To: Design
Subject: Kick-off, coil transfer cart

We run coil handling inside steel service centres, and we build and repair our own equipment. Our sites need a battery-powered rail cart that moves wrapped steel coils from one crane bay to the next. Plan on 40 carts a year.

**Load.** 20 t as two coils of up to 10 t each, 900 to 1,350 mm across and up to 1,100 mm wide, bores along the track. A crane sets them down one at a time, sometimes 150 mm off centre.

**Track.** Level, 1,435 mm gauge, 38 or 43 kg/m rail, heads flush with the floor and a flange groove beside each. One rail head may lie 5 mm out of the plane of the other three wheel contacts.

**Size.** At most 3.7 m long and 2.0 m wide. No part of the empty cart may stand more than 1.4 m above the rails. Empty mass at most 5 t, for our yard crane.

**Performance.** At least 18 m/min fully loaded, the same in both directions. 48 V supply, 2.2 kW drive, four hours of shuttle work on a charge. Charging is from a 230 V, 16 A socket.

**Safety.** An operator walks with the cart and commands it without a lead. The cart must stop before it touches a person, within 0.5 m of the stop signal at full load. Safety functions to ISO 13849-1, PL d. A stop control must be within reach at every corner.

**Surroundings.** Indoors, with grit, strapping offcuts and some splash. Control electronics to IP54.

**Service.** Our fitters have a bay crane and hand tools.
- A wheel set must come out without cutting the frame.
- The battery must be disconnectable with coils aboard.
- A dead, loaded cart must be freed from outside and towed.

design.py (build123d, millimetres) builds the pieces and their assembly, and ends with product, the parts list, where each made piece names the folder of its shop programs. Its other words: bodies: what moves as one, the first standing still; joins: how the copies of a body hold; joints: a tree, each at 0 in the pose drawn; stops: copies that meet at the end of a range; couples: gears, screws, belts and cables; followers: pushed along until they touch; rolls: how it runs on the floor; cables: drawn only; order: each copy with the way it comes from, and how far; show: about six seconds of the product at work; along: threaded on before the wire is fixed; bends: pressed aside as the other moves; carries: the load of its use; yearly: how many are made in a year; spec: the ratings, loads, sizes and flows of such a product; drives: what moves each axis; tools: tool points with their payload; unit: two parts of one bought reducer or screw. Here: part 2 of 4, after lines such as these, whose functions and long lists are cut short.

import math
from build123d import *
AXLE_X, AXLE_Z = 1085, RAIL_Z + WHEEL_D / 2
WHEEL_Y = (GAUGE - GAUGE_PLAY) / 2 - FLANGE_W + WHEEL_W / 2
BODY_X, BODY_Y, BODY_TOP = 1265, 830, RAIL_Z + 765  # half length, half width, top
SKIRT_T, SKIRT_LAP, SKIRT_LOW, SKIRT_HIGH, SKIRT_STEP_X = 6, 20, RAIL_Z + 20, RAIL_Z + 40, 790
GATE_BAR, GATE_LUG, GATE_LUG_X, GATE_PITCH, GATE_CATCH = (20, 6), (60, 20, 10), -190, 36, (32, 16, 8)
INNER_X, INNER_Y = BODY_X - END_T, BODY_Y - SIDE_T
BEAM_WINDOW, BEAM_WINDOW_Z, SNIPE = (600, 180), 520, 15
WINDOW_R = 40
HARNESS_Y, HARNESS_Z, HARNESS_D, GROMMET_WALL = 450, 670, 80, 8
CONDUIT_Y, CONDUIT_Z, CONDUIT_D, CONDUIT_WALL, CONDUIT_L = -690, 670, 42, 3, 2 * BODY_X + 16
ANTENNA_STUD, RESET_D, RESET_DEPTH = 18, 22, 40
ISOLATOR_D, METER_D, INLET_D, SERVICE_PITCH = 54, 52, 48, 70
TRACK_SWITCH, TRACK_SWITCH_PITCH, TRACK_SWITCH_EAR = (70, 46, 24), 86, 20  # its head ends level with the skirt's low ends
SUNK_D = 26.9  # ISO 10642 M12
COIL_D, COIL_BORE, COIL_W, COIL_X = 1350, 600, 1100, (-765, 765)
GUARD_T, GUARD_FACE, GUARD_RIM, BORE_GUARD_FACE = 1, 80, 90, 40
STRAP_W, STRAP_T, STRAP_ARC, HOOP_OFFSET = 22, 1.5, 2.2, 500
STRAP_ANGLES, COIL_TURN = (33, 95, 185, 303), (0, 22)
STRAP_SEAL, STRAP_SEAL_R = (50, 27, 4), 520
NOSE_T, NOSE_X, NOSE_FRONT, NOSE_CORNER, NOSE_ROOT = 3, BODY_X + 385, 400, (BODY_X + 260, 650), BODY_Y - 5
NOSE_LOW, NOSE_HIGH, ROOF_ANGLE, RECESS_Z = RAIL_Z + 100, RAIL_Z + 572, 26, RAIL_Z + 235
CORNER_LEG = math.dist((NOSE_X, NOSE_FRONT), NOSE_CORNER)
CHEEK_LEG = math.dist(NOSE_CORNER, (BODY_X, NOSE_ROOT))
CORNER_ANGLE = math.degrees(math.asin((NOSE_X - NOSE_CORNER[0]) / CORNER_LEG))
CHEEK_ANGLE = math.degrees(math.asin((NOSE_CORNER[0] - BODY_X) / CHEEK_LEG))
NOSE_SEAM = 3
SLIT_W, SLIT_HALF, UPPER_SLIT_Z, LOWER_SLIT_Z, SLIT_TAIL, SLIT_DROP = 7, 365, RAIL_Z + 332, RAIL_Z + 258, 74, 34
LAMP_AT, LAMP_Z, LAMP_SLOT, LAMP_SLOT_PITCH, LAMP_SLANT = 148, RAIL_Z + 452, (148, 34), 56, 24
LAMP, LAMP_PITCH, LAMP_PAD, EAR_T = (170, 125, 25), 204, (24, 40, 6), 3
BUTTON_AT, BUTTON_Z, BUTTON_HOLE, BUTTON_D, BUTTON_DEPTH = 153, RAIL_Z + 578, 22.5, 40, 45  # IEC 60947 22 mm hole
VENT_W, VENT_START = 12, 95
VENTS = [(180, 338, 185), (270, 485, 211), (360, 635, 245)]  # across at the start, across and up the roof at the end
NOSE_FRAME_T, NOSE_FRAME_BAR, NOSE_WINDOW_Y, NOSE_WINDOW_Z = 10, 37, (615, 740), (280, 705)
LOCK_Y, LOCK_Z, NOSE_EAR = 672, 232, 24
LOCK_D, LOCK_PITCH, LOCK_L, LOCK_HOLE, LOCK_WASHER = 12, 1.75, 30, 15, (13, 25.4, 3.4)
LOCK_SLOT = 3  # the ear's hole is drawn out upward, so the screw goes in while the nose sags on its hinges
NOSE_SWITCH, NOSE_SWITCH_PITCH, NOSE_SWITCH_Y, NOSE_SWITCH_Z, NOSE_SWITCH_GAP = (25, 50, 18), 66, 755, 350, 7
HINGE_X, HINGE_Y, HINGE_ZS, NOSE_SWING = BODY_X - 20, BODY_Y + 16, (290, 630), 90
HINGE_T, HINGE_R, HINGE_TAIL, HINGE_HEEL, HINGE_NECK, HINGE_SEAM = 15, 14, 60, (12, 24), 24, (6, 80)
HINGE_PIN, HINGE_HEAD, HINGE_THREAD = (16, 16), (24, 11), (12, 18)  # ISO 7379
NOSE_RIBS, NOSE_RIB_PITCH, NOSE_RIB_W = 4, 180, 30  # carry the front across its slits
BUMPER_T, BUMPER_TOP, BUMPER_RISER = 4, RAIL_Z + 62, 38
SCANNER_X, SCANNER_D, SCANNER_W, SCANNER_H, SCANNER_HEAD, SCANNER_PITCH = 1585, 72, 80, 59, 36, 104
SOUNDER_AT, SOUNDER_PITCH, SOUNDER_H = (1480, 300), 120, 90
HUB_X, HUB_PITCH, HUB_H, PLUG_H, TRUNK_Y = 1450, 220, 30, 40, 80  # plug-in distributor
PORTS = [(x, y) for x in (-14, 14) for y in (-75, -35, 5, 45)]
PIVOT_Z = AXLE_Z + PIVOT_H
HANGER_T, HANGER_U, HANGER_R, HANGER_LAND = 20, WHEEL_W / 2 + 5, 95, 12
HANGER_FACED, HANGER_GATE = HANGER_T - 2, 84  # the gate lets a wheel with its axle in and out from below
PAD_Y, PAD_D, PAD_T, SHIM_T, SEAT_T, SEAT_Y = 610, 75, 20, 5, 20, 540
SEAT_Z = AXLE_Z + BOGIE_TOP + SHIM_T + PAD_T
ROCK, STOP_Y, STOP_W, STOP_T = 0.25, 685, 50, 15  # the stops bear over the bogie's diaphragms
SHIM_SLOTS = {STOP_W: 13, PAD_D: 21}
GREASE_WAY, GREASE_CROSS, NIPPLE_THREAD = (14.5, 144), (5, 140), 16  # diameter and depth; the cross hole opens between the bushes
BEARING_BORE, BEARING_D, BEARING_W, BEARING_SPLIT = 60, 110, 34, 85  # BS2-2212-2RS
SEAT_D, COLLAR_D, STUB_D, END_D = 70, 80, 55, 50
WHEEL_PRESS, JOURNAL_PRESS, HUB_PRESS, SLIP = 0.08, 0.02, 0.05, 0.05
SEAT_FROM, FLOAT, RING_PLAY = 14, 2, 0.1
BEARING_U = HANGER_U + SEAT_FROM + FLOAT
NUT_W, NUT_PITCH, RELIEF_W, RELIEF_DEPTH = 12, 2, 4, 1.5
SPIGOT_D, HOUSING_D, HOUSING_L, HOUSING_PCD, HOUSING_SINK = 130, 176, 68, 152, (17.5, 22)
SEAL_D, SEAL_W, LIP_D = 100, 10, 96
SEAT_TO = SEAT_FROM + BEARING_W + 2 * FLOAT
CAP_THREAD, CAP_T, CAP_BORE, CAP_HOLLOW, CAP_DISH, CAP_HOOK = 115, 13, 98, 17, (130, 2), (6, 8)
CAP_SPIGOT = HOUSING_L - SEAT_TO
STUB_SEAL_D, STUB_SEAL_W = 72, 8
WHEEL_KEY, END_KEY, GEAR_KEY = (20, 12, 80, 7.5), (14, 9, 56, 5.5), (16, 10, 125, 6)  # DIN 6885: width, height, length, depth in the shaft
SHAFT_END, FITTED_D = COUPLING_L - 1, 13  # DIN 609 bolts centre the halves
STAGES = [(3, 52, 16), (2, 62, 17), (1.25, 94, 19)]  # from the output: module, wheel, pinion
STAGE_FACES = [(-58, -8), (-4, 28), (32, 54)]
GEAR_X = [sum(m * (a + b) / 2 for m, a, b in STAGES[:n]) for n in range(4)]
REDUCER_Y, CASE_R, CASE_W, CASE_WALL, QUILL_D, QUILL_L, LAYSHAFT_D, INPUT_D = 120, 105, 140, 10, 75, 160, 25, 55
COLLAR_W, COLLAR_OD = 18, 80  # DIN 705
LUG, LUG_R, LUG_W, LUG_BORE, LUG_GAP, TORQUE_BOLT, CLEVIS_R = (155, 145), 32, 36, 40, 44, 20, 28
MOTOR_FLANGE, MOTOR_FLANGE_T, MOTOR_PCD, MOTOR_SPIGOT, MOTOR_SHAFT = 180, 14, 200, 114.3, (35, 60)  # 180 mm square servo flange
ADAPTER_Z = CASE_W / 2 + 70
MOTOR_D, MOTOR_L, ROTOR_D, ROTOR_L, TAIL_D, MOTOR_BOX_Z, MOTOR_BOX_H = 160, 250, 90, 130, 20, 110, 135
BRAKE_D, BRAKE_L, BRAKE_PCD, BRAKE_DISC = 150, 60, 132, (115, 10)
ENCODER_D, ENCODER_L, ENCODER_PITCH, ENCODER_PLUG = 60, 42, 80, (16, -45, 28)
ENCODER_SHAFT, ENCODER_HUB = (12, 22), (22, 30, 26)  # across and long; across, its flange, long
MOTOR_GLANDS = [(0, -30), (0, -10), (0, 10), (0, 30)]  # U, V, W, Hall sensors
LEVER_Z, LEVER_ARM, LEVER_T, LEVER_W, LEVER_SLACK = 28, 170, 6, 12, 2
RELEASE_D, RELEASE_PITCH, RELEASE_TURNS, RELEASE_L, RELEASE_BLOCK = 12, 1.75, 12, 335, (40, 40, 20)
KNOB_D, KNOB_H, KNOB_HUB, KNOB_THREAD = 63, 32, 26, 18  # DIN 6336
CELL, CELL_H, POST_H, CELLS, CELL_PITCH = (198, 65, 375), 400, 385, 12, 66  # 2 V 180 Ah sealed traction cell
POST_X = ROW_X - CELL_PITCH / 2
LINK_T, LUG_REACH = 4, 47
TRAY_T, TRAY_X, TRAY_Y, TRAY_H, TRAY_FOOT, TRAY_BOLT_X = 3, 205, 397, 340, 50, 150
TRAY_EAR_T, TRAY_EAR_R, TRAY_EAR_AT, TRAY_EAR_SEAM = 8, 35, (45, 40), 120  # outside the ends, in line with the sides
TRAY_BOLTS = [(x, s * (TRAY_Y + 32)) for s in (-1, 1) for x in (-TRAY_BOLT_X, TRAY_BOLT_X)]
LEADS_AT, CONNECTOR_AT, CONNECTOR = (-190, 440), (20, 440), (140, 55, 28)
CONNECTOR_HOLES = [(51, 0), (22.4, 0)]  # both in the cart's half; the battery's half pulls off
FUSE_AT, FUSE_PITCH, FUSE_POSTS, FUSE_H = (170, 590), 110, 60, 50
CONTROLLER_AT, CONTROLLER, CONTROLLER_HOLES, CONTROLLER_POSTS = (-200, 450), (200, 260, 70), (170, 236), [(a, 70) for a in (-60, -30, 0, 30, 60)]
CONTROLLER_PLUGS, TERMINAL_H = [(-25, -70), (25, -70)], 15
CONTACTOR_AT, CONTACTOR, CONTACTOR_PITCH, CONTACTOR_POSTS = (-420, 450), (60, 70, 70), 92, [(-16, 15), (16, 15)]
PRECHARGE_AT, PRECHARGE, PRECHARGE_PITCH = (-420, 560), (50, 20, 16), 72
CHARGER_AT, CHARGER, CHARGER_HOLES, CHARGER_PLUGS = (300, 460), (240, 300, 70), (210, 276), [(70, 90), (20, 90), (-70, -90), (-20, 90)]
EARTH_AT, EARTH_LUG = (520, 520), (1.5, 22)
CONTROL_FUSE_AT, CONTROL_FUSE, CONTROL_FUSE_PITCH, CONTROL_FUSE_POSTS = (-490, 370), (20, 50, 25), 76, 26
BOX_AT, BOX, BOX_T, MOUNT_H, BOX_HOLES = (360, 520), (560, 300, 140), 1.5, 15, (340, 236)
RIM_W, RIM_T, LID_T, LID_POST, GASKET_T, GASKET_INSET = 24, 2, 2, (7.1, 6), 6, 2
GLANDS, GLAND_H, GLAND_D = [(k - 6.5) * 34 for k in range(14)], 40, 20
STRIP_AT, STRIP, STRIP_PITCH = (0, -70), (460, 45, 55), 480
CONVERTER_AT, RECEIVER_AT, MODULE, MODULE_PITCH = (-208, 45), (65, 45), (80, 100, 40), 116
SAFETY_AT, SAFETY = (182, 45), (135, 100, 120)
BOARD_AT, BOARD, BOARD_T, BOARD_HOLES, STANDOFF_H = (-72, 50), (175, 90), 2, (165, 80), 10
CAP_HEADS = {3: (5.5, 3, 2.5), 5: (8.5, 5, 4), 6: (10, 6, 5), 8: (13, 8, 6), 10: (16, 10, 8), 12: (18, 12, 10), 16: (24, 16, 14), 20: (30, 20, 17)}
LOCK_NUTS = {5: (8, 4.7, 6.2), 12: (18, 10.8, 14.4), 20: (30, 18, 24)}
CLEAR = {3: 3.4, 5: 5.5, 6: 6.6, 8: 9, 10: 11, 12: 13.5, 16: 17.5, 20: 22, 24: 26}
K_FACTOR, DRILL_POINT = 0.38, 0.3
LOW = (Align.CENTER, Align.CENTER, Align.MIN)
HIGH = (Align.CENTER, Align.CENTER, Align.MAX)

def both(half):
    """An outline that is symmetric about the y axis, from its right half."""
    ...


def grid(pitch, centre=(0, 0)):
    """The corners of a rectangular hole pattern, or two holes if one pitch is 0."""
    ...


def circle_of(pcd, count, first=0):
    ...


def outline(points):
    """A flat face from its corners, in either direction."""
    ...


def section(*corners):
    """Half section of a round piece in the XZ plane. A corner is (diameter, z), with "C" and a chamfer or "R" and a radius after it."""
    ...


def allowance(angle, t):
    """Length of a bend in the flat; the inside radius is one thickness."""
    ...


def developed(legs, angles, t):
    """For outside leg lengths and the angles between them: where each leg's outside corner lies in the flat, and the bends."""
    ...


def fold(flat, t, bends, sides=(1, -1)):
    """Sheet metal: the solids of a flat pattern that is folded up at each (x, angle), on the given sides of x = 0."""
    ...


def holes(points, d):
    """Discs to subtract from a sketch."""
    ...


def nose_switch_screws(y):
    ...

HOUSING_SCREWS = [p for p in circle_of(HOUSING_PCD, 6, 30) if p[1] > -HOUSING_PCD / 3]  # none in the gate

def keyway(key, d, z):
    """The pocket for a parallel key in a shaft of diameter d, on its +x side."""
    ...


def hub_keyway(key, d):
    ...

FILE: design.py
def make_bearing_housing():
    """It comes off only for a new bearing or wheel, by a puller in the cap's thread; a bearing that has been drawn is renewed."""
    spigot, relief = SPIGOT_D - SLIP, CAP_THREAD + 1
    with BuildPart() as housing:
        revolve(section((SEAL_D, 0, "C", 1), (spigot, 0, "C", 1.5), (spigot, HANGER_FACED), (HOUSING_D, HANGER_FACED, "C", 1), (HOUSING_D, HOUSING_L, "C", 0.5),
                        (CAP_THREAD, HOUSING_L), (CAP_THREAD, SEAT_TO + RELIEF_W), (relief, SEAT_TO + RELIEF_W), (relief, SEAT_TO), (BEARING_D, SEAT_TO),
                        (BEARING_D, SEAT_FROM), (LIP_D, SEAT_FROM), (LIP_D, SEAL_W + 1), (SEAL_D, SEAL_W + 1)), Axis.Z)
        with Locations(*((x, y, HOUSING_L) for x, y in HOUSING_SCREWS)):
            CounterBoreHole(CLEAR[10] / 2, HOUSING_SINK[0] / 2, HOUSING_SINK[1])
    return housing.part


def make_locating_ring():
    with BuildPart() as ring:
        revolve(section((CAP_BORE, 0), (BEARING_D - 0.2, 0), (BEARING_D - 0.2, FLOAT - RING_PLAY, "C", 0.5), (CAP_BORE, FLOAT - RING_PLAY)), Axis.Z)
    return ring.part


def screw_cap(*middle):
    """Screws into the housing (M115 x 2), covers its screws, and shuts the bearing in. z = 0 is the face that seats."""
    relief = CAP_THREAD - 2 * RELIEF_DEPTH
    with BuildPart() as cap:
        revolve(section((CAP_BORE, -CAP_SPIGOT), (BEARING_D - 1, -CAP_SPIGOT), (BEARING_D - 1, 2 - CAP_SPIGOT), (CAP_THREAD, 2 - CAP_SPIGOT, "C", 1.5), (CAP_THREAD, -RELIEF_W), (relief, -RELIEF_W), (relief, 0),
                        (HOUSING_D, 0, "C", 0.5), (HOUSING_D, CAP_T, "R", 3), *middle, (CAP_BORE, CAP_HOLLOW - CAP_SPIGOT)), Axis.Z)
        for way in (1, -1):  # for a hook spanner
            with Locations(Plane((0, way * HOUSING_D / 2, CAP_T / 2 - 1), z_dir=(0, way, 0))):
                Cylinder(CAP_HOOK[0] / 2, CAP_HOOK[1], align=HIGH, mode=Mode.SUBTRACT)
                with Locations((0, 0, -CAP_HOOK[1])):
                    Cone(0, CAP_HOOK[0] / 2, DRILL_POINT * CAP_HOOK[0], align=HIGH, mode=Mode.SUBTRACT)
    return cap.part


def make_bearing_cap():
    dish_d, dish_h = CAP_DISH
    return screw_cap((dish_d, CAP_T), (dish_d, CAP_T - dish_h), (0, CAP_T - dish_h), (0, CAP_HOLLOW - CAP_SPIGOT))


def make_through_cap():
    return screw_cap((STUB_SEAL_D, CAP_T, "C", 1), (STUB_SEAL_D, CAP_T - STUB_SEAL_W - 1), (STUB_D + 3, CAP_T - STUB_SEAL_W - 1), (STUB_D + 3, CAP_HOLLOW - CAP_SPIGOT))


# ======== Noses and bumpers, drawn for the +x end

NOSE_STARTS, NOSE_BENDS = developed([NOSE_FRONT, CORNER_LEG], [CORNER_ANGLE, CHEEK_ANGLE - CORNER_ANGLE], NOSE_T)
BUMPER_STARTS, BUMPER_BENDS = developed([NOSE_FRONT, CORNER_LEG], [CORNER_ANGLE, 90 - CORNER_ANGLE], BUMPER_T)
FRAME_X = BODY_X + NOSE_FRAME_T


def roof_z(x):
    """The underside of the roof."""
    return NOSE_HIGH + (NOSE_X - x) * math.tan(math.radians(ROOF_ANGLE))


def cheek_y(x):
    """The inside of the nose's side facet."""
    return NOSE_CORNER[1] + (NOSE_CORNER[0] - x) / math.tan(math.radians(CHEEK_ANGLE)) - NOSE_T / math.sin(math.radians(CHEEK_ANGLE))


def nose_plan(t, back):
    """The plan inside a wall of thickness t, from the plane x = back."""
    front = (NOSE_X - t, NOSE_FRONT - t * math.tan(math.radians(CORNER_ANGLE / 2)))
    corner = (NOSE_CORNER[0] - t * math.tan(math.radians(45 - CORNER_ANGLE / 2)), NOSE_CORNER[1] - t)
    half = [front, corner, (back, corner[1])]
    face = outline([*half, *((x, -y) for x, y in reversed(half))])
    return face.fillet_2d(t, [v for v in face.vertices() if v.X > back + 1])


def nose_wall_flat():
    (a0, a1), (b0, b1) = ((line - allowance(angle, NOSE_T) / 2, line + allowance(angle, NOSE_T) / 2) for line, angle in NOSE_BENDS)
    end, end_z = NOSE_STARTS[2] + CHEEK_LEG - NOSE_SEAM, roof_z(BODY_X + NOSE_SEAM)
    corner_z = roof_z(NOSE_CORNER[0] + 1)
    tail = NOSE_STARTS[1] + SLIT_TAIL
    knee_z = UPPER_SLIT_Z - SLIT_DROP * (a0 - SLIT_HALF) / (tail - SLIT_HALF)
    slit = [(SLIT_HALF, UPPER_SLIT_Z), (a0, knee_z), (a1, knee_z), (tail, UPPER_SLIT_Z - SLIT_DROP)]
    w, h = LAMP_SLOT[0] / 2, LAMP_SLOT[1] / 2
    with BuildSketch() as flat:
        add(outline(both([(b0, NOSE_LOW), (b0, RECESS_Z), (end, RECESS_Z), (end, end_z), (b1, corner_z), (b0, corner_z), (a1, NOSE_HIGH)])))
        add(outline(both([*((s, z - SLIT_W / 2) for s, z in slit), *((s, z + SLIT_W / 2) for s, z in reversed(slit))])), mode=Mode.SUBTRACT)
        with Locations((0, UPPER_SLIT_Z)):
            Rectangle(NOSE_T, 2 * SLIT_W)  # a bridge keeps the front in one piece on the brake
        with Locations((0, LOWER_SLIT_Z)):
            SlotOverall(2 * SLIT_HALF, SLIT_W, mode=Mode.SUBTRACT)
        for side in (-1, 1):
            with Locations(*grid((0, LAMP_SLOT_PITCH), (side * (NOSE_STARTS[1] + LAMP_AT), LAMP_Z))):
                add(outline([(side * i * w, i * LAMP_SLANT / 2 + j * h) for i, j in ((-1, -1), (1, -1), (1, 1), (-1, 1))]), mode=Mode.SUBTRACT)
        add(holes(both([(NOSE_STARTS[2] + BUTTON_AT, BUTTON_Z)]), BUTTON_HOLE), mode=Mode.SUBTRACT)
    return flat.sketch


def make_nose_wall():
    solids = fold(nose_wall_flat(), NOSE_T, NOSE_BENDS)
    with BuildPart() as wall:
        add(solids)
    return wall.part


def make_nose_roof():
    up = lambda x: (NOSE_X - x) / math.cos(math.radians(ROOF_ANGLE))
    with BuildPart() as roof:
        with BuildSketch():
            add(outline(both([(NOSE_FRONT, 0), (NOSE_CORNER[1], up(NOSE_CORNER[0])), (NOSE_ROOT, up(BODY_X + 0.5))])))
            for side in (-1, 1):
                for start_y, end_y, end_up in VENTS:
                    SlotArc(Edge.make_line((side * start_y, VENT_START), (side * end_y, end_up)), VENT_W, mode=Mode.SUBTRACT)
        extrude(amount=NOSE_T, dir=(0, 0, 1))
    return roof.part


FLOOR_STUDS = [*grid((0, SCANNER_PITCH), (SCANNER_X, 0)), *grid((0, SOUNDER_PITCH), SOUNDER_AT), *grid((0, HUB_PITCH), (HUB_X, 0))]


def make_nose_floor():
    with BuildPart() as floor:
        with BuildSketch():
            add(nose_plan(NOSE_T, FRAME_X))
            add(holes([(SCANNER_X, 0)], SCANNER_D + 2) + holes(FLOOR_STUDS, 5), mode=Mode.SUBTRACT)
        extrude(amount=NOSE_T)
    return floor.part


def make_nose_frame():
    """One plate for both ends, so it has a locking ear and the switch's holes on each side. Its foot carries the bumper."""
    low_y, high_y, sill = NOSE_CORNER[1], cheek_y(FRAME_X), NOSE_LOW + NOSE_FRAME_BAR
    ear_y, ear_z = LOCK_Y + NOSE_EAR, LOCK_Z - NOSE_EAR
    window = outline(both([(NOSE_WINDOW_Y[0], sill), (NOSE_WINDOW_Y[0], NOSE_WINDOW_Z[0]), (NOSE_WINDOW_Y[1], NOSE_WINDOW_Z[0]), (NOSE_WINDOW_Y[1], NOSE_WINDOW_Z[1])]))
    with BuildPart() as frame:
        with BuildSketch():
            add(outline(both([(low_y - BUMPER_T, SKIRT_LOW), (low_y - BUMPER_T, NOSE_LOW), (low_y, NOSE_LOW), (low_y, ear_z), (ear_y, ear_z), (ear_y, RECESS_Z),
                              (high_y, RECESS_Z), (high_y, roof_z(FRAME_X))])))
            add(window.fillet_2d(WINDOW_R / 2, window.vertices()), mode=Mode.SUBTRACT)
            with Locations((HARNESS_Y, HARNESS_Z), (-HARNESS_Y, HARNESS_Z)):
                Circle(HARNESS_D / 2 + 2 * GROMMET_WALL, mode=Mode.SUBTRACT)
            with Locations(*both([(LOCK_Y, LOCK_Z + LOCK_SLOT / 2)])):
                SlotCenterToCenter(LOCK_SLOT, LOCK_HOLE, rotation=90, mode=Mode.SUBTRACT)
            add(holes(both(nose_switch_screws(NOSE_SWITCH_Y)), 5), mode=Mode.SUBTRACT)
        extrude(amount=NOSE_FRAME_T)
    return frame.part


def make_hinge_lug():
    """Stands on the side plate; the origin is the pin."""
    face = BODY_Y - HINGE_Y
    with BuildPart() as lug:
        with BuildSketch():
            add(outline([(HINGE_R, face), (HINGE_R, 0), (0, HINGE_R), (-HINGE_TAIL / 2, HINGE_R), (-HINGE_TAIL, 0), (-HINGE_TAIL, face)]))
            Circle(HINGE_R)
            Circle(HINGE_THREAD[0] / 2, mode=Mode.SUBTRACT)
        extrude(amount=HINGE_T)
    return lug.part


def make_hinge_arm():
    """Stands on the nose's side facet, over the edge of its frame. Its heel meets the side plate when the nose is open."""
    sin, cos = math.sin(math.radians(CHEEK_ANGLE)), math.cos(math.radians(CHEEK_ANGLE))
    on_cheek = lambda s, off=0: (BODY_X - HINGE_X + s * sin + off * cos, NOSE_ROOT - HINGE_Y - s * cos + off * sin)
    face, (heel_w, heel_h), (start, end) = BODY_Y - HINGE_Y, HINGE_HEEL, HINGE_SEAM
    with BuildPart() as arm:
        with BuildSketch():
            add(outline([on_cheek(start), on_cheek(end), on_cheek(end, HINGE_NECK / 3), on_cheek(0, HINGE_NECK), (face + heel_w, heel_h), (face, heel_h), (face, HINGE_R / 2),
                         (0, -HINGE_R), (BODY_X - HINGE_X + 2, -HINGE_R)]))
            Circle(HINGE_R)
            Circle(HINGE_PIN[0] / 2, mode=Mode.SUBTRACT)
        extrude(amount=HINGE_T)
    return arm.part


def make_nose_rib():
    with BuildPart() as rib:
        Box(NOSE_RIB_W, NOSE_HIGH - NOSE_LOW - NOSE_T, NOSE_T, align=(Align.MAX, Align.MIN, Align.MIN))
    return rib.part


RECESS_L = NOSE_CORNER[0] - FRAME_X - 2


def make_recess_wall():
    with BuildPart() as wall:
        Box(RECESS_L, RECESS_Z - NOSE_LOW, NOSE_T, align=LOW)
    return wall.part


def make_recess_roof():
    inner, tip = NOSE_CORNER[1] - NOSE_T, NOSE_CORNER[0] - 8
    with BuildPart() as roof:
        extrude(outline([(FRAME_X, inner), (tip, inner), (tip, cheek_y(tip)), (FRAME_X, cheek_y(FRAME_X))]), NOSE_T)
    return roof.part


def make_lamp_pad():
    """Tapped before it is welded to the wall, by its two short edges."""
    with BuildPart() as pad:
        Box(*LAMP_PAD, align=LOW)
        Hole(5 / 2)
    return pad.part


def bumper_flat():
    end, riser_top = BUMPER_STARTS[2] + NOSE_CORNER[0] - BODY_X - 0.5, NOSE_LOW
    return outline(both([(end, SKIRT_LOW), (end, riser_top), (end - BUMPER_RISER, riser_top), (end - BUMPER_RISER, BUMPER_TOP)]))


def make_bumper():
    solids = fold(bumper_flat(), BUMPER_T, BUMPER_BENDS)
    with BuildPart() as bumper:
        add(solids)
    return bumper.part


def make_bumper_plate():
    with BuildPart() as plate:
        extrude(nose_plan(BUMPER_T, FRAME_X), BUMPER_T)
    return plate.part


# ======== Battery tray and control box

TRAY_STARTS, TRAY_BENDS = developed([TRAY_X], [90], TRAY_T)
FOOT_STARTS, FOOT_BENDS = developed([TRAY_H], [90], TRAY_T)


def battery_tray_flat():
    return outline(both([(TRAY_STARTS[1] + TRAY_H, -TRAY_Y), (TRAY_STARTS[1] + TRAY_H, TRAY_Y)]))


def make_battery_tray():
    solids = fold(battery_tray_flat(), TRAY_T, TRAY_BENDS)
    with BuildPart() as tray:
        add(solids)
    return tray.part


def tray_end_flat():
    """x runs down from the rim, and on along the foot."""
    half = TRAY_X + 2 * TRAY_T
    with BuildSketch() as flat:
        add(outline([(0, -half), (FOOT_STARTS[1] + TRAY_FOOT, -half), (FOOT_STARTS[1] + TRAY_FOOT, half), (0, half)]))
        add(holes([(FOOT_STARTS[1] + y - TRAY_Y, x) for x, y in TRAY_BOLTS if y > 0], CLEAR[12]), mode=Mode.SUBTRACT)
    return flat.sketch


def make_tray_end():
    solids = fold(tray_end_flat(), TRAY_T, FOOT_BENDS, sides=(1,))
    with BuildPart() as end:
        add(solids)
    return end.part


def make_tray_ear():
    """Stands edge-on to the sling; the origin is on the tray's rim, and x runs outward."""
    x, y = TRAY_EAR_AT
    with BuildPart() as ear:
        with BuildSketch():
            add(outline([(0, 0), (0, -TRAY_EAR_SEAM), (SNIPE, -TRAY_EAR_SEAM), (x + TRAY_EAR_R, 0), (x + TRAY_EAR_R, y), (x - TRAY_EAR_R, y)]))
            with Locations(TRAY_EAR_AT):
                Circle(TRAY_EAR_R)
                Circle(TRAY_EAR_R / 2, mode=Mode.SUBTRACT)
        extrude(amount=TRAY_EAR_T)
    return ear.part


BOX_STARTS, BOX_BENDS = developed([BOX[1] / 2], [90], BOX_T)
BOX_STUDS = [*grid((STRIP_PITCH, 0), STRIP_AT), *(p for at in (CONVERTER_AT, RECEIVER_AT, SAFETY_AT) for p in grid((0, MODULE_PITCH), at))]
BOARD_SCREWS = grid(BOARD_HOLES) + grid((0, BOARD_HOLES[1]))
STANDOFFS = [(BOARD_AT[0] + x, BOARD_AT[1] + y) for x, y in BOARD_SCREWS]
LID_SCREWS = [*(((k - 1.5) * (BOX[0] - RIM_W) / 3, s * (BOX[1] - RIM_W) / 2) for s in (-1, 1) for k in range(4)), *grid((BOX[0] - RIM_W, 0))]


def control_box_flat():
    with BuildSketch() as flat:
        Rectangle(BOX[0] - 2 * BOX_T, 2 * (BOX_STARTS[1] + BOX[2]))
        add(holes(grid(BOX_HOLES), CLEAR[6]) + holes(BOX_STUDS, 5) + holes(STANDOFFS, 4.2), mode=Mode.SUBTRACT)
        add(holes([(x, -BOX_STARTS[1] - GLAND_H) for x in GLANDS], GLAND_D + 0.5), mode=Mode.SUBTRACT)
    return flat.sketch


def make_control_box():
    """Back, floor and roof, folded to a U."""
    walls = [Rot(0, 0, -90) * s for s in fold(Rot(0, 0, 90) * control_box_flat(), BOX_T, BOX_BENDS)]
    with BuildPart() as box:
        add(walls)
    return box.part


def make_control_box_end():
    with BuildPart() as end:
        with BuildSketch() as sketch:
            Rectangle(BOX[1], BOX[2], align=(Align.CENTER, Align.MIN))
            fillet(sketch.vertices().group_by(Axis.Y)[0], 2 * BOX_T)
        extrude(amount=BOX_T)
    return end.part


def box_frame(inset, hole, t):
    with BuildPart() as frame:
        with BuildSketch():
            Rectangle(BOX[0] - 2 * inset, BOX[1] - 2 * inset)
            RectangleRounded(BOX[0] - 2 * RIM_W, BOX[1] - 2 * RIM_W, 5, mode=Mode.SUBTRACT)
            add(holes(LID_SCREWS, hole), mode=Mode.SUBTRACT)
        extrude(amount=t)
    return frame.part


def make_control_box_rim():
    return box_frame(0, LID_POST[0], RIM_T)


def make_lid_gasket():
    """Self-adhesive closed-cell EPDM sponge, drawn at its free thickness."""
    return box_frame(GASKET_INSET, LID_POST[0] + 0.4, GASKET_T)


def make_control_lid():
    with BuildPart() as lid:
        with BuildSketch():
            RectangleRounded(BOX[0], BOX[1], 3)
            add(holes(LID_SCREWS, CLEAR[5]), mode=Mode.SUBTRACT)
        extrude(amount=LID_T)
    return lid.part


def make_relay_board():
    with BuildPart() as board:
        with BuildSketch():
            Rectangle(*BOARD)
            add(holes(BOARD_SCREWS, 3.2), mode=Mode.SUBTRACT)
        extrude(amount=BOARD_T)
    return board.part


# ======== Bought parts


def hexagon(across):
    return outline(circle_of(across / math.cos(math.pi / 6), 6))


def cap_screw(d, length):
    """ISO 4762"""
    head_d, head_h, key = CAP_HEADS[d]
    with BuildPart() as screw:
        revolve(section((0, -length), (d, -length, "C", 0.6 if d > 4 else 0.3), (d, 0), (head_d, 0), (head_d, head_h, "C", d / 12), (0, head_h)), Axis.Z)
        extrude(Pos(0, 0, head_h) * hexagon(key), -0.55 * head_h, mode=Mode.SUBTRACT)
    return screw.part


def sunk_screw(length):
    """ISO 10642 M12"""
    with BuildPart() as screw:
        revolve(section((0, -length), (12, -length, "C", 1.2), (12, (12 - SUNK_D) / 2), (SUNK_D - 0.1, -0.05), (SUNK_D - 0.1, 0), (0, 0)), Axis.Z)
        extrude(hexagon(8), -4.5, mode=Mode.SUBTRACT)
    return screw.part


def make_fitted_bolt():
    """DIN 609 M12 x 60"""
    with BuildPart() as bolt:
        revolve(section((0, -60), (12, -60, "C", 1), (12, -38), (FITTED_D - 0.02, -37), (FITTED_D - 0.02, 0), (0, 0)), Axis.Z)
        extrude(hexagon(18), 7.5)
    return bolt.part


def make_hinge_pin():
    """ISO 7379 shoulder screw 16 x 16, M12; z = 0 is the shoulder's end."""
    (d, shoulder), (head_d, head_h), (thread_d, thread_l) = HINGE_PIN, HINGE_HEAD, HINGE_THREAD
    with BuildPart() as screw:
        revolve(section((0, -thread_l), (thread_d, -thread_l, "C", 0.6), (thread_d, 0), (d - SLIP, 0), (d - SLIP, shoulder), (head_d, shoulder), (head_d, shoulder + head_h, "C", 1), (0, shoulder + head_h)), Axis.Z)
        extrude(Pos(0, 0, shoulder + head_h) * hexagon(8), -6, mode=Mode.SUBTRACT)
    return screw.part


def make_post_screw():
    """Pole screw M10 x 20, its head moulded over with plastic."""
    with BuildPart() as screw:
        revolve(section((0, -20), (10, -20, "C", 0.6), (10, 0), (25, 0), (25, 4), (0, 4)), Axis.Z)
        extrude(hexagon(22), 14)
    return screw.part


def make_release_knob():
    """DIN 6336 star knob"""
    with BuildPart() as knob:
        with BuildSketch(Plane.XY.offset(KNOB_H / 2)):
            Circle(KNOB_D / 2)
            add(holes(circle_of(KNOB_D + 8, 7), 20), mode=Mode.SUBTRACT)
        extrude(amount=KNOB_H / 2)
        Cylinder(KNOB_HUB / 2, KNOB_H, align=LOW)
        Cylinder(RELEASE_D / 2, KNOB_THREAD, align=LOW, mode=Mode.SUBTRACT)
    return knob.part


def make_grease_nipple():
    """Cone head to DIN 71412 A, M16 x 1.5; the gun's coupler goes straight on, through the keeper."""
    with BuildPart() as nipple:
        revolve(section((0, -7), (NIPPLE_THREAD, -7, "C", 0.6), (NIPPLE_THREAD, 0), (8, 0), (8, 4.5), (5, 7), (6.5, 8.5), (6.5, 9.5), (4, 12), (0, 12)), Axis.Z)
        extrude(hexagon(17), 4.5)
    return nipple.part


def shim_pack(size, t):
    """Slotted machinery shims; the leaves are drawn as one"""
    with BuildPart() as pack:
        with BuildSketch():
            RectangleRounded(size, size, 5)
            with Locations((0, size / 2)):
                SlotCenterToCenter(size, SHIM_SLOTS[size], rotation=90, mode=Mode.SUBTRACT)
        extrude(amount=t)
    return pack.part


def make_set_screw():
    """ISO 4026 M10 x 16"""
    with BuildPart() as screw:
        revolve(section((0, -16), (10, -16, "C", 0.6), (10, 0), (0, 0)), Axis.Z)
        extrude(hexagon(5), -6, mode=Mode.SUBTRACT)
    return screw.part


def lock_nut(d):
    """ISO 7040"""
    across, hex_h, height = LOCK_NUTS[d]
    with BuildPart() as nut:
        extrude(hexagon(across), hex_h)
        Cylinder(0.46 * across, height, align=LOW)
        Hole(d / 2)
    return nut.part


def thin_nut(d, across, height):
    with BuildPart() as nut:
        extrude(hexagon(across), height)
        Hole(d / 2)
    return nut.part


def ring(bore, d, height, edge=0.3):
    with BuildPart() as piece:
        revolve(section((bore, 0, "C", edge), (d, 0, "C", edge), (d, height, "C", edge), (bore, height, "C", edge)), Axis.Z)
    return piece.part


def stud(d, length):
    with BuildPart() as piece:
        revolve(section((0, 0), (d, 0), (d, length, "C", 0.6), (0, length)), Axis.Z)
    return piece.part


def threaded_rod(d, length):
    with BuildPart() as rod:
        revolve(section((0, -length), (d, -length, "C", 0.6), (d, 0, "C", 0.6), (0, 0)), Axis.Z)
    return rod.part


def parallel_key(key):
    """DIN 6885 A, lying along z on x = 0"""
    with BuildPart() as piece:
        extrude(keyway(key, 2 * key[3], 0), key[1])
    return piece.part


def make_bearing_inner():
    """The inner ring with its two rows of rollers and both seals, as one body"""
    race, w = BEARING_D - 9, BEARING_W
    with BuildPart() as inner:
        revolve(section((BEARING_BORE, 0, "C", 1.5), (BEARING_SPLIT - 12, 0), (BEARING_SPLIT - 12, 2), (race - 4, 2), (race, w / 2), (race - 4, w - 2),
                        (BEARING_SPLIT - 12, w - 2), (BEARING_SPLIT - 12, w), (BEARING_BORE, w, "C", 1.5)), Axis.Z)
    return inner.part


def make_bearing_outer():
    race, w = BEARING_D - 9 + 0.08, BEARING_W
    with BuildPart() as outer:
        revolve(section((race - 4, 0), (BEARING_D, 0, "C", 1.5), (BEARING_D, w, "C", 1.5), (race - 4, w), (race - 4, w - 2), (race, w / 2), (race - 4, 2)), Axis.Z)
    return outer.part


def make_bearing_nut():
    with BuildPart() as nut:
        revolve(section((BEARING_BORE, 0), (COLLAR_D, 0, "C", 3), (COLLAR_D, NUT_W, "C", 0.5), (BEARING_BORE, NUT_W)), Axis.Z)
        with PolarLocations(COLLAR_D / 2, 4):
            Box(6, 7, NUT_W, align=LOW, mode=Mode.SUBTRACT)
    return nut.part


def lip_seal(shaft, d, width):
    """DIN 3760 A"""
    with BuildPart() as seal:
        revolve(section((shaft + 3, 0), (d, 0, "C", 0.5), (d, width, "C", 0.5), (d - 5, width), (d - 5, 2.5), (shaft + 6, 2.5), (shaft + 5, width - 1), (shaft + 1, width - 1), (shaft, width - 2.5)), Axis.Z)
    return seal.part


def make_set_collar():
    with BuildPart() as collar:
        add(ring(STUB_D, COLLAR_OD, COLLAR_W, 1))
        with Locations(Plane((0, 0, COLLAR_W / 2), z_dir=(0, 1, 0))):
            Cylinder(10 / 2, COLLAR_OD, align=LOW, mode=Mode.SUBTRACT)
    return collar.part


def rubber_buffer(d, height, tip_d, stud_l=14):
    with BuildPart() as buffer:
        revolve(section((0, -stud_l), (12, -stud_l, "C", 0.6), (12, 0), (d, 0), (tip_d, height, "R", height / 6), (0, height)), Axis.Z)
    return buffer.part


def make_rubber_mount():
    with BuildPart() as mount:
        revolve(section((0, -12), (6, -12, "C", 0.6), (6, 0), (20, 0), (20, MOUNT_H), (6, MOUNT_H), (6, MOUNT_H - 9), (0, MOUNT_H - 9)), Axis.Z)
    return mount.part


def grommet(t):
    bore, flange = HARNESS_D - 2 * GROMMET_WALL, HARNESS_D + GROMMET_WALL
    with BuildPart() as piece:
        revolve(section((bore, -3, "R", 2), (flange, -3), (flange, 0), (HARNESS_D, 0), (HARNESS_D, t), (flange, t), (flange, t + 3), (bore, t + 3, "R", 2)), Axis.Z)
    return piece.part


def make_conduit_bush():
    bore = CONDUIT_D - 2 * CONDUIT_WALL
    with BuildPart() as bush:
        revolve(section((bore - 5, -15), (bore, -15), (bore, 0), (CONDUIT_D, 0), (CONDUIT_D, 4), (bore - 5, 4, "R", 2)), Axis.Z)
    return bush.part


def make_lifting_eye():
    """DIN 580 M20"""
    with BuildPart() as eye:
        revolve(section((0, -30), (20, -30, "C", 1), (20, 0), (40, 0), (40, 5), (26, 13), (0, 13)), Axis.Z)
        with Locations(Pos(0, 0, 37) * Rot(90, 0, 0)):
            Torus(28, 8)
    return eye.part


# The gear motor; z runs along the axle, and -y is up.
MOTOR_BOLTS, BRAKE_BOLTS = circle_of(MOTOR_PCD, 4, 45), circle_of(BRAKE_PCD, 3, 90)
MOTOR_KEY, TAIL_KEY, ENCODER_KEY = (10, 8, 50, 5), (6, 6, 20, 3.5), (4, 4, 14, 2.5)
ENCODER_SCREWS = grid((ENCODER_PITCH, 0))

def make_reducer_case():
    centre, length, lug = (GEAR_X[3] / 2, 0), GEAR_X[3], (LUG[0], -LUG[1])
    with BuildPart() as case:
        with BuildSketch():
            with Locations(centre):
                SlotCenterToCenter(length, 2 * CASE_R)
        extrude(amount=CASE_W / 2, both=True)
        fillet(case.edges().group_by(Axis.Z)[0] + case.edges().group_by(Axis.Z)[-1], 8)
        with BuildSketch():
            add(outline([(lug[0] - 2 * LUG_R, 1 - CASE_R), (lug[0] + 2 * LUG_R, 1 - CASE_R), (lug[0] + LUG_R, lug[1]), (lug[0] - LUG_R, lug[1])]))
            with Locations(lug):
                Circle(LUG_R)
                Circle(LUG_BORE / 2, mode=Mode.SUBTRACT)
        extrude(amount=LUG_W / 2, both=True)
        Cylinder(QUILL_D / 2 + 20, QUILL_L - 6)
        with Locations((length, 0, 0)):
            Cylinder(60, ADAPTER_Z, align=LOW)
        with BuildSketch(Plane.XY.offset(ADAPTER_Z)):
            with Locations((length, 0)):
                RectangleRounded(MOTOR_FLANGE, MOTOR_FLANGE, 12)
        extrude(amount=-26)
        with Locations(Plane((length, -CASE_R, 0), z_dir=(0, 1, 0)), Plane((GEAR_X[1], CASE_R - 22, CASE_W / 2))):  # breather and drain plug
            Cylinder(9, 16)
        with BuildSketch():
            with Locations(centre):
                SlotCenterToCenter(length, 2 * (CASE_R - CASE_WALL))
        extrude(amount=CASE_W / 2 - CASE_WALL, both=True, mode=Mode.SUBTRACT)
        Cylinder((QUILL_D + SLIP) / 2, QUILL_L, mode=Mode.SUBTRACT)
        with Locations((GEAR_X[1], 0, 0), (GEAR_X[2], 0, 0)):
            Cylinder((LAYSHAFT_D + SLIP) / 2, CASE_W - 5.6, mode=Mode.SUBTRACT)
        with Locations((length, 0, ADAPTER_Z)):
            Hole((INPUT_D + SLIP) / 2, ADAPTER_Z)
            Hole(MOTOR_SPIGOT / 2, 4)
            with Locations(*MOTOR_BOLTS):
                Hole(12 / 2, 26)
    return case.part


def gear_blank(stage, member):
    """A wheel (1) or pinion (2) of the reducer, as its pitch cylinder"""
    low, high = STAGE_FACES[stage]
    return Pos(0, 0, low) * Solid.make_cylinder(STAGES[stage][0] * STAGES[stage][member] / 2 - 0.1, high - low)


def make_reducer_output():
    with BuildPart() as quill:
        Cylinder(QUILL_D / 2, QUILL_L)
        Cylinder(QUILL_D / 2 + 2, CASE_W - 2 * CASE_WALL - 0.4)
        add(gear_blank(0, 1))
        Hole(STUB_D / 2)
        extrude(hub_keyway(GEAR_KEY, STUB_D), QUILL_L, both=True, mode=Mode.SUBTRACT)
    return quill.part


def layshaft(stage):
    with BuildPart() as shaft:
        Cylinder(LAYSHAFT_D / 2, CASE_W - 6)
        add([gear_blank(stage - 1, 2), gear_blank(stage, 1)])
    return shaft.part


def make_reducer_input():
    inside, top = CASE_W / 2 - CASE_WALL - 0.2, ADAPTER_Z - 5
    with BuildPart() as shaft:
        revolve(section((0, STAGE_FACES[2][1]), (INPUT_D + 8, STAGE_FACES[2][1] + 1), (INPUT_D + 8, inside), (INPUT_D, inside), (INPUT_D, top), (0, top)), Axis.Z)
        add([gear_blank(2, 2), Pos(0, 0, 1) * gear_blank(2, 2)])
        with Locations((0, 0, top)):
            Hole(MOTOR_SHAFT[0] / 2, MOTOR_SHAFT[1])
        extrude(Pos(0, 0, top) * hub_keyway(MOTOR_KEY, MOTOR_SHAFT[0]), -MOTOR_SHAFT[1], mode=Mode.SUBTRACT)
    return shaft.part


ROTOR_Z = (MOTOR_L - ROTOR_L) / 2


def make_motor_stator():
    with BuildPart() as stator:
        with BuildSketch():
            RectangleRounded(MOTOR_FLANGE, MOTOR_FLANGE, 12)
            add(holes(MOTOR_BOLTS, CLEAR[12]), mode=Mode.SUBTRACT)
        extrude(amount=MOTOR_FLANGE_T)
        Cylinder((MOTOR_SPIGOT - SLIP) / 2, 3.5, align=HIGH)
        Cylinder(MOTOR_D / 2 - 4, MOTOR_L, align=LOW)
        with Locations((0, 0, MOTOR_L / 2)):
            with PolarLocations(MOTOR_D / 2 - 2, 20, 9):
                Box(14, 4, MOTOR_L - 60)  # cooling ribs
        with Locations((0, -MOTOR_BOX_H + 15, MOTOR_BOX_Z)):
            Box(80, 55, 100, align=(Align.CENTER, Align.MIN, Align.CENTER))
        for x, z in MOTOR_GLANDS:
            with Locations(Plane((x, -MOTOR_BOX_H, MOTOR_BOX_Z + z), z_dir=(0, 1, 0))):
                Cylinder(8, 15, align=LOW)
        revolve(section((0, -4), (MOTOR_SHAFT[0] + SLIP, -4), (MOTOR_SHAFT[0] + SLIP, ROTOR_Z - 0.2), (ROTOR_D + 1.5, ROTOR_Z - 0.2), (ROTOR_D + 1.5, ROTOR_Z + ROTOR_L + 0.2),
                        (TAIL_D + SLIP, ROTOR_Z + ROTOR_L + 0.2), (TAIL_D + SLIP, MOTOR_L), (0, MOTOR_L)), Axis.Z, mode=Mode.SUBTRACT)
        with Locations(*((x, y, MOTOR_L) for x, y in BRAKE_BOLTS)):
            Hole(6 / 2, 14)
    return stator.part


def make_motor_rotor():
    (d, length), end_d, end = MOTOR_SHAFT, ENCODER_SHAFT[0], MOTOR_L + BRAKE_L + ENCODER_SHAFT[1]
    with BuildPart() as rotor:
        revolve(section((0, -length), (d, -length, "C", 1), (d, ROTOR_Z), (ROTOR_D, ROTOR_Z), (ROTOR_D, ROTOR_Z + ROTOR_L),
                        (TAIL_D, ROTOR_Z + ROTOR_L), (TAIL_D, MOTOR_L + 30, "C", 1), (end_d, MOTOR_L + 30), (end_d, end, "C", 0.5), (0, end)), Axis.Z)
        extrude(keyway(MOTOR_KEY, d, -length / 2 - 2), MOTOR_KEY[1])  # the keys come with the motor
        extrude(keyway(TAIL_KEY, TAIL_D, MOTOR_L + 14), TAIL_KEY[1])
        extrude(keyway(ENCODER_KEY, end_d, end - 10), ENCODER_KEY[1])
    return rotor.part


def make_encoder_body():
    """Its two feet are the spring coupling that keeps it from turning, drawn solid"""
    d, flange, length = ENCODER_HUB
    with BuildPart() as body:
        with BuildSketch():
            RectangleRounded(ENCODER_PITCH + 16, 20, 4)
            add(holes(ENCODER_SCREWS, CLEAR[5]), mode=Mode.SUBTRACT)
        extrude(amount=EAR_T)
        revolve(section((0, 1), (ENCODER_D, 1), (ENCODER_D, ENCODER_L, "R", 3), (0, ENCODER_L)), Axis.Z)
        with Locations(Plane(ENCODER_PLUG, z_dir=(0, 1, 0))):
            Cylinder(7, ENCODER_D / 2, align=LOW)
        revolve(section((0, 0), (d + SLIP, 0), (d + SLIP, length - 4.2), (flange + 1, length - 4.2), (flange + 1, length + 0.2), (0, length + 0.2)), Axis.Z, mode=Mode.SUBTRACT)
    return body.part


def make_encoder_hub():
    (d, flange, length), bore = ENCODER_HUB, ENCODER_SHAFT[0]
    with BuildPart() as hub:
        revolve(section((bore, 1, "C", 0.5), (d, 1), (d, length - 4), (flange, length - 4), (flange, length), (bore, length)), Axis.Z)
        extrude(hub_keyway(ENCODER_KEY, bore), length, mode=Mode.SUBTRACT)
    return hub.part


BRAKE_PLUG = (0, -BRAKE_D / 2 - 15, BRAKE_L - 15)


def make_brake_magnet():
    d, t = BRAKE_DISC
    with BuildPart() as magnet:
        revolve(section((34, 0), (BRAKE_D, 0), (BRAKE_D, BRAKE_L, "C", 2), (TAIL_D, BRAKE_L), (TAIL_D, 34), (34, 34), (34, 8.2 + t), (d + 2, 8.2 + t), (d + 2, 7.8), (34, 7.8)), Axis.Z)
        with Locations(Plane(BRAKE_PLUG, z_dir=(0, 1, 0))):
            Cylinder(8, 18, align=LOW)
        for way in (1, -1):  # the lever's trunnions
            with Locations(Plane((0, way * (BRAKE_D / 2 - 2), LEVER_Z), z_dir=(0, way, 0))):
                Cylinder(3, 9, align=LOW)
        with Locations(*BRAKE_BOLTS):
            Hole(CLEAR[6] / 2)
        with Locations(*((x, y, BRAKE_L) for x, y in ENCODER_SCREWS)):
            Hole(5 / 2, 10)
    return magnet.part


def make_brake_lever():
    """The hand release: a yoke round the magnet, and a tongue whose fork opens upward. The brake's springs return it."""
    inside, outside = BRAKE_D / 2 + 3, BRAKE_D / 2 + 7
    with BuildPart() as lever:
        with BuildSketch(Plane.XY.offset(LEVER_Z)):
            Circle(outside)
            Circle(inside, mode=Mode.SUBTRACT)
            with Locations((-LEVER_W / 2, 0)):
                Rectangle(BRAKE_D, 2 * BRAKE_D, align=(Align.MAX, Align.CENTER), mode=Mode.SUBTRACT)
        extrude(amount=LEVER_W / 2, both=True)
        with BuildSketch(Plane.XY.offset(LEVER_Z)):
            add(outline([(inside + 1, -15), (LEVER_ARM + 20, -15), (LEVER_ARM + 20, 20), (inside + 1, 20)]))
            with Locations((LEVER_ARM + 0.5, 7)):
                Rectangle(RELEASE_D + 3, 30, align=(Align.CENTER, Align.MAX), mode=Mode.SUBTRACT)
        extrude(amount=LEVER_T / 2, both=True)
        with Locations(Plane((0, 0, LEVER_Z), z_dir=(0, 1, 0))):
            Cylinder(3.05, 2 * BRAKE_D, mode=Mode.SUBTRACT)
    return lever.part


def make_brake_disc():
    d, t = BRAKE_DISC
    with BuildPart() as disc:
        revolve(section((TAIL_D, 3), (32, 3), (32, 8), (d, 8), (d, 8 + t), (32, 8 + t), (32, 25), (TAIL_D, 25)), Axis.Z)
        extrude(hub_keyway(TAIL_KEY, TAIL_D), BRAKE_L, mode=Mode.SUBTRACT)
    return disc.part


def make_cell():
    with BuildPart() as cell:
        Box(*CELL, align=LOW)
        fillet(cell.edges().filter_by(Axis.Z), 3)
        Cylinder(16, CELL_H, align=LOW)  # relief valve
        with Locations(*grid((2 * POST_X, 0))):
            Cylinder(12, POST_H, align=LOW)
            with Locations((0, 0, POST_H)):
                Hole(10 / 2, 22)
    return cell.part


def make_cell_link():
    with BuildPart() as link:
        with BuildSketch():
            SlotCenterToCenter(CELL_PITCH, 26)
            add(holes(grid((CELL_PITCH, 0)), 10.5), mode=Mode.SUBTRACT)
        extrude(amount=LINK_T)
        Box(CELL_PITCH - 28, 18, 12, align=LOW)
    return link.part


def make_cable_lug():
    with BuildPart() as lug:
        with BuildSketch():
            with Locations((0, 5)):
                SlotCenterToCenter(10, 24, rotation=90)
            Circle(10.5 / 2, mode=Mode.SUBTRACT)
        extrude(amount=LINK_T)
        with Locations(Plane((0, LUG_REACH, 7), z_dir=(0, -1, 0))):
            Cylinder(6.5, LUG_REACH - 14, align=LOW)
    return lug.part


def make_earth_lug():
    t, reach = EARTH_LUG
    with BuildPart() as lug:
        with BuildSketch():
            with Locations((0, 3)):
                SlotCenterToCenter(6, 12, rotation=90)
            Circle(CLEAR[6] / 2, mode=Mode.SUBTRACT)
        extrude(amount=t)
        with Locations(Plane((0, reach, 3.2), z_dir=(0, -1, 0))):
            Cylinder(3, reach - 8, align=LOW)
    return lug.part


def unit(body, base, fixings, d, posts=(), post_d=14, post_h=TERMINAL_H):
    """An electrical unit on a foot plate with screw holes; posts are its terminals or plugs."""
    with BuildPart() as piece:
        with BuildSketch():
            RectangleRounded(base[0], base[1], 4)
            add(holes(fixings, CLEAR[d]), mode=Mode.SUBTRACT)
        extrude(amount=base[2])
        with BuildSketch():
            RectangleRounded(body[0], body[1], 5)
        extrude(amount=body[2])
        for x, y in posts:
            with Locations((x, y, body[2])):
                Cylinder(post_d / 2, post_h, align=LOW)
    return piece.part


def make_motor_controller():
    w, h, d = CONTROLLER
    return unit((w - 10, h - 50, d), (w, h, 10), grid(CONTROLLER_HOLES), 6, CONTROLLER_POSTS + CONTROLLER_PLUGS)


def make_charger():
    w, h, d = CHARGER
    return unit((w - 10, h - 50, d), (w, h, 10), grid(CHARGER_HOLES), 6, CHARGER_PLUGS, 18)


COIL_PLUG = (0, -20)


def make_contactor():
    return unit(CONTACTOR, (CONTACTOR[0] + 4, CONTACTOR_PITCH + 20, 10), grid((0, CONTACTOR_PITCH)), 6, [*CONTACTOR_POSTS, COIL_PLUG])


PRECHARGE_POSTS = [(x, 0) for x, _ in CONTACTOR_POSTS]


def make_precharge_resistor():
    return unit(PRECHARGE, (PRECHARGE_PITCH + 18, PRECHARGE[1] + 4, 10), grid((PRECHARGE_PITCH, 0)), 6, PRECHARGE_POSTS, 6)


def make_track_switch():
    """Looks down at magnets in the floor beside the rail; its head hangs below the skirt, whose steel would shunt their field."""
    w, h, d = TRACK_SWITCH
    with BuildPart() as switch:
        with BuildSketch():
            RectangleRounded(TRACK_SWITCH_PITCH + 16, TRACK_SWITCH_EAR, 4)
            add(holes(grid((TRACK_SWITCH_PITCH, 0)), CLEAR[5]), mode=Mode.SUBTRACT)
        extrude(amount=EAR_T)
        with BuildSketch():
            with Locations((0, (TRACK_SWITCH_EAR - h) / 2)):
                RectangleRounded(w, h, 5)
        extrude(amount=d)
    return switch.part


def nose_switch(height):
    """The switch on a nose's frame, or its coded tag, which stands beside it on the end plate."""
    return unit((*NOSE_SWITCH[:2], height), (NOSE_SWITCH[0] - 5, NOSE_SWITCH_PITCH + 16, EAR_T), grid((0, NOSE_SWITCH_PITCH)), 5)


def make_fuse_holder():
    return unit((30, FUSE_POSTS + 24, FUSE_H - TERMINAL_H), (40, FUSE_PITCH + 20, 10), grid((0, FUSE_PITCH)), 6, grid((0, FUSE_POSTS)))


def make_control_fuse():
    return unit(CONTROL_FUSE, (CONTROL_FUSE[0] + 4, CONTROL_FUSE_PITCH + 20, 10), grid((0, CONTROL_FUSE_PITCH)), 6, grid((0, CONTROL_FUSE_POSTS)), 10)


def make_battery_connector():
    """Both halves, mated, as one body"""
    with BuildPart() as connector:
        Box(*CONNECTOR, align=LOW)
        chamfer(connector.edges().filter_by(Axis.X).group_by(Axis.Z)[-1], 3)
        with Locations(*CONNECTOR_HOLES):
            Hole(CLEAR[6] / 2)
    return connector.part


def make_module():
    """The case of the converter, and of the radio receiver."""
    return unit(MODULE, (MODULE[0] + 2, MODULE_PITCH + 16, EAR_T), grid((0, MODULE_PITCH)), 5)


def make_safety_controller():
    """On a short 35 mm rail, IEC 60715"""
    return unit(SAFETY, (35, MODULE_PITCH + 16, EAR_T), grid((0, MODULE_PITCH)), 5)


def make_terminal_strip():
    """Terminal blocks on a 35 mm rail, IEC 60715"""
    return unit(STRIP, (STRIP_PITCH + 20, 35, EAR_T), grid((STRIP_PITCH, 0)), 5)


def make_distributor():
    return unit((55, HUB_PITCH - 20, HUB_H), (40, HUB_PITCH + 16, EAR_T), grid((0, HUB_PITCH)), 5, [*PORTS, (0, TRUNK_Y)], 16, PLUG_H)


def make_sounder():
    with BuildPart() as sounder:
        add(unit((40, 60, 30), (50, SOUNDER_PITCH + 16, EAR_T), grid((0, SOUNDER_PITCH)), 5))
        revolve(section((0, 28), (70, 28), (96, SOUNDER_H), (90, SOUNDER_H), (40, 50), (0, 50)), Axis.Z)
    return sounder.part


def make_scanner():
    """Hangs head down through the nose's floor. Through the slit over the bumper it sees 225 degrees: ahead, and back to the rails before both wheels."""
    with BuildPart() as scanner:
        add(unit((SCANNER_W, SCANNER_W, SCANNER_H), (40, SCANNER_PITCH + 16, EAR_T), grid((0, SCANNER_PITCH)), 5))
        revolve(section((0, -SCANNER_HEAD), (SCANNER_D - 10, -SCANNER_HEAD), (SCANNER_D, -6), (SCANNER_D, 0), (0, 0)), Axis.Z)
    return scanner.part


def make_antenna():
    with BuildPart() as antenna:
        revolve(section((0, 26), (36, 26, "R", 6), (42, 0), (12, 0), (12, -ANTENNA_STUD, "C", 0.6), (0, -ANTENNA_STUD)), Axis.Z)
    return antenna.part


def make_lamp():
    with BuildPart() as lamp:
        with BuildSketch():
            RectangleRounded(LAMP[0], LAMP[1], 5)
        extrude(amount=LAMP[2])
        with BuildSketch(Plane.XY.offset(LAMP_PAD[2])):
            RectangleRounded(LAMP_PITCH + 16, 30, 4)
            add(holes(grid((LAMP_PITCH, 0)), CLEAR[5]), mode=Mode.SUBTRACT)
        extrude(amount=EAR_T)
    return lamp.part


def make_stop_button():
    with BuildPart() as button:
        revolve(section((0, -22), (22, -22), (22, 0), (30, 0), (30, 5), (24, 5), (24, 9), (BUTTON_D, 9), (BUTTON_D, 18, "R", 5), (0, 20)), Axis.Z)
    return button.part


def make_contact_block():
    """Screws onto the stop button from behind the sheet."""
    with BuildPart() as block:
        Cylinder(16, 12, align=LOW)
        with Locations((0, 0, 12)):
            Box(30, 40, BUTTON_DEPTH - NOSE_T - 12, align=LOW)
        Cylinder(11, 22, align=LOW, mode=Mode.SUBTRACT)
    return block.part


def make_reset_button():
    with BuildPart() as button:
        revolve(section((0, -RESET_DEPTH), (RESET_D, -RESET_DEPTH), (RESET_D, 0), (29, 0), (29, 7, "R", 2), (0, 7)), Axis.Z)
    return button.part


SERVICE_DEPTH = 55
ISOLATOR_POSTS = grid((28, 0))


def panel_device(d):
    """Flange outside the side plate, body through it."""
    with BuildPart() as device:
        with BuildSketch():
            RectangleRounded(SERVICE_PITCH + 16, SERVICE_PITCH + 16, 8)
            add(holes(grid((SERVICE_PITCH, SERVICE_PITCH)), CLEAR[5]), mode=Mode.SUBTRACT)
        extrude(amount=6)
        Cylinder(d / 2, SERVICE_DEPTH, align=HIGH)
        Cylinder(30, 16, align=LOW)
    return device.part


def make_isolator():
    with BuildPart() as isolator:
        add(panel_device(ISOLATOR_D))
        Box(14, 58, 34, align=LOW)  # the knob
        with Locations(*((x, y, -SERVICE_DEPTH) for x, y in ISOLATOR_POSTS)):
            Cylinder(7, TERMINAL_H, align=HIGH)
    return isolator.part


def make_charge_meter():
    with BuildPart() as meter:
        revolve(section((0, -SERVICE_DEPTH), (METER_D, -SERVICE_DEPTH), (METER_D, 0), (METER_D + 8, 0), (METER_D + 8, 5, "R", 2), (0, 5)), Axis.Z)
    return meter.part


def make_cable_gland():
    with BuildPart() as gland:
        revolve(section((0, -9), (GLAND_D, -9), (GLAND_D, 0), (22, 0), (22, 25, "R", 4), (0, 25)), Axis.Z)
        extrude(hexagon(24), 5)
        Hole(12.5 / 2)
    return gland.part


# ======== The load


def make_coil():
    return ring(COIL_BORE, COIL_D, COIL_W, 0.5)


def make_rim_guard():
    outside, inside = COIL_D + 2 * GUARD_T, COIL_D - 2 * GUARD_FACE
    with BuildPart() as guard:
        revolve(section((inside, 0), (COIL_D, 0), (COIL_D, -GUARD_RIM), (outside, -GUARD_RIM), (outside, GUARD_T), (inside, GUARD_T)), Axis.Z)
    return guard.part


def make_bore_guard():
    inside, outside = COIL_BORE - 2 * GUARD_T, COIL_BORE + 2 * BORE_GUARD_FACE
    with BuildPart() as guard:
        revolve(section((outside, 0), (COIL_BORE, 0), (COIL_BORE, -GUARD_RIM), (inside, -GUARD_RIM), (inside, GUARD_T), (outside, GUARD_T)), Axis.Z)
    return guard.part


def make_coil_straps():
    loop = lambda off: section((COIL_BORE - 2 * off, -off), (COIL_D + 2 * off, -off), (COIL_D + 2 * off, COIL_W + off), (COIL_BORE - 2 * off, COIL_W + off))
    band_section = loop(GUARD_T + STRAP_T) - loop(GUARD_T)
    under, over = COIL_D + 2 * GUARD_T + STRAP_T, COIL_D + 2 * GUARD_T + 3 * STRAP_T
    with BuildPart() as straps:
        for z in (COIL_W / 2 + k * HOOP_OFFSET - STRAP_W / 2 for k in (-1, 0, 1)):
            revolve(section((under, z), (over, z), (over, z + STRAP_W), (under, z + STRAP_W)), Axis.Z)
        for angle in STRAP_ANGLES:
            revolve(Rot(0, 0, angle - STRAP_ARC / 2) * band_section, Axis.Z, STRAP_ARC)
            with Locations(*(Rot(0, 0, angle) * Pos(STRAP_SEAL_R, 0, z) for z in (-GUARD_T - STRAP_SEAL[2], COIL_W + GUARD_T))):
                Box(*STRAP_SEAL, align=LOW)
    return straps.part


# ======== Places. Where there are two, the front (-x) or the near side (-y) comes first.

SIDES = (-1, 1)
UP, DOWN = (0, 0, 1), (0, 0, -1)
FLIP = Rot(180, 0, 0)


def across(x):
    """A plate drawn in y and z, from the plane x toward +x."""
    return Plane.YZ.offset(x).location


def along(y):
    """A plate drawn in x and z, from the plane y toward -y."""
    return Plane.XZ.offset(-y).location


def along_both(y, t):
    """The two plates whose inner faces lie y from the middle."""
    return [along(-y), along(y + t)]


def across_both(x, t):
    return [across(-x - t), across(x)]


def facing(origin, z_dir, x_dir=None):
    return Plane(origin, x_dir=x_dir, z_dir=z_dir).location


def sideways(x, y, z, side):
    """Upright, with its z toward that side of the cart."""
    return facing((x, y, z), (0, side, 0), (-side, 0, 0))


def on(place, points, z=0):
    return [place * Pos(x, y, z) for x, y in points]


def lift(z):
    return Pos(0, 0, z)


def point(place, x, y, z):
    return tuple((place * Pos(x, y, z)).position)


def facet(side, start, angle, distance, z):
    """On the outside of a nose facet, z outward."""
    sin, cos = math.sin(math.radians(angle)), math.cos(math.radians(angle))
    return facing((start[0] - distance * sin, side * (start[1] + distance * cos), z), (cos, side * sin, 0), (-side * sin, cos, 0))


ENDS = [Rot(0, 0, 180), Location()]
FRONT, REAR = (end * across(BODY_X) for end in ENDS)
BOGIES = [Pos(s * AXLE_X, 0, AXLE_Z) for s in SIDES]
PIVOTS = [facing((s * AXLE_X, 0, PIVOT_Z), (s, 0, 0), (0, 1, 0)) for s in SIDES]
PIVOT_ENDS = [p * way for p in PIVOTS for way in (Location(), FLIP)]
SEATS = [Pos(e * AXLE_X, 0, SEAT_Z) * side for e in SIDES for side in ENDS]
PADS = [seat * Pos(0, PAD_Y, -PAD_T) for seat in SEATS]
STOPS = [seat * Pos(0, STOP_Y) for seat in SEATS[2:]]
GATES = [sideways(e * AXLE_X, s * (INNER_Y - SKIRT_T), 0, s) for e in SIDES for s in SIDES]
GATE_BARS = [end * Pos(AXLE_X, e * s * (INNER_Y - SKIRT_T - GATE_BAR[0] / 2), SKIRT_LOW) for e, end in zip(SIDES, ENDS) for s in SIDES]
GATE_CATCHES = [facing((e * (INNER_X - GATE_CATCH[2] / 2), s * (INNER_Y - SKIRT_T), SKIRT_LOW), (-s, 0, 0), (0, -s, 0)) * lift(-GATE_CATCH[2] / 2) for e in SIDES for s in SIDES]
WHEELS = [facing((e * AXLE_X, s * WHEEL_Y, AXLE_Z), (0, s, 0), (1, 0, 0)) for e in SIDES for s in SIDES]
HOUSINGS = [sideways(e * AXLE_X, s * WHEEL_Y, AXLE_Z, out * s) * lift(HANGER_U) for out in (1, -1) for e in SIDES for s in SIDES]
BEARINGS = [h * lift(BEARING_U - HANGER_U) for h in HOUSINGS]
LOCATED = (1, 3, 4)  # the bearings that have rings
SHAFT = facing((-AXLE_X, 0, AXLE_Z), (0, 1, 0), (1, 0, 0))
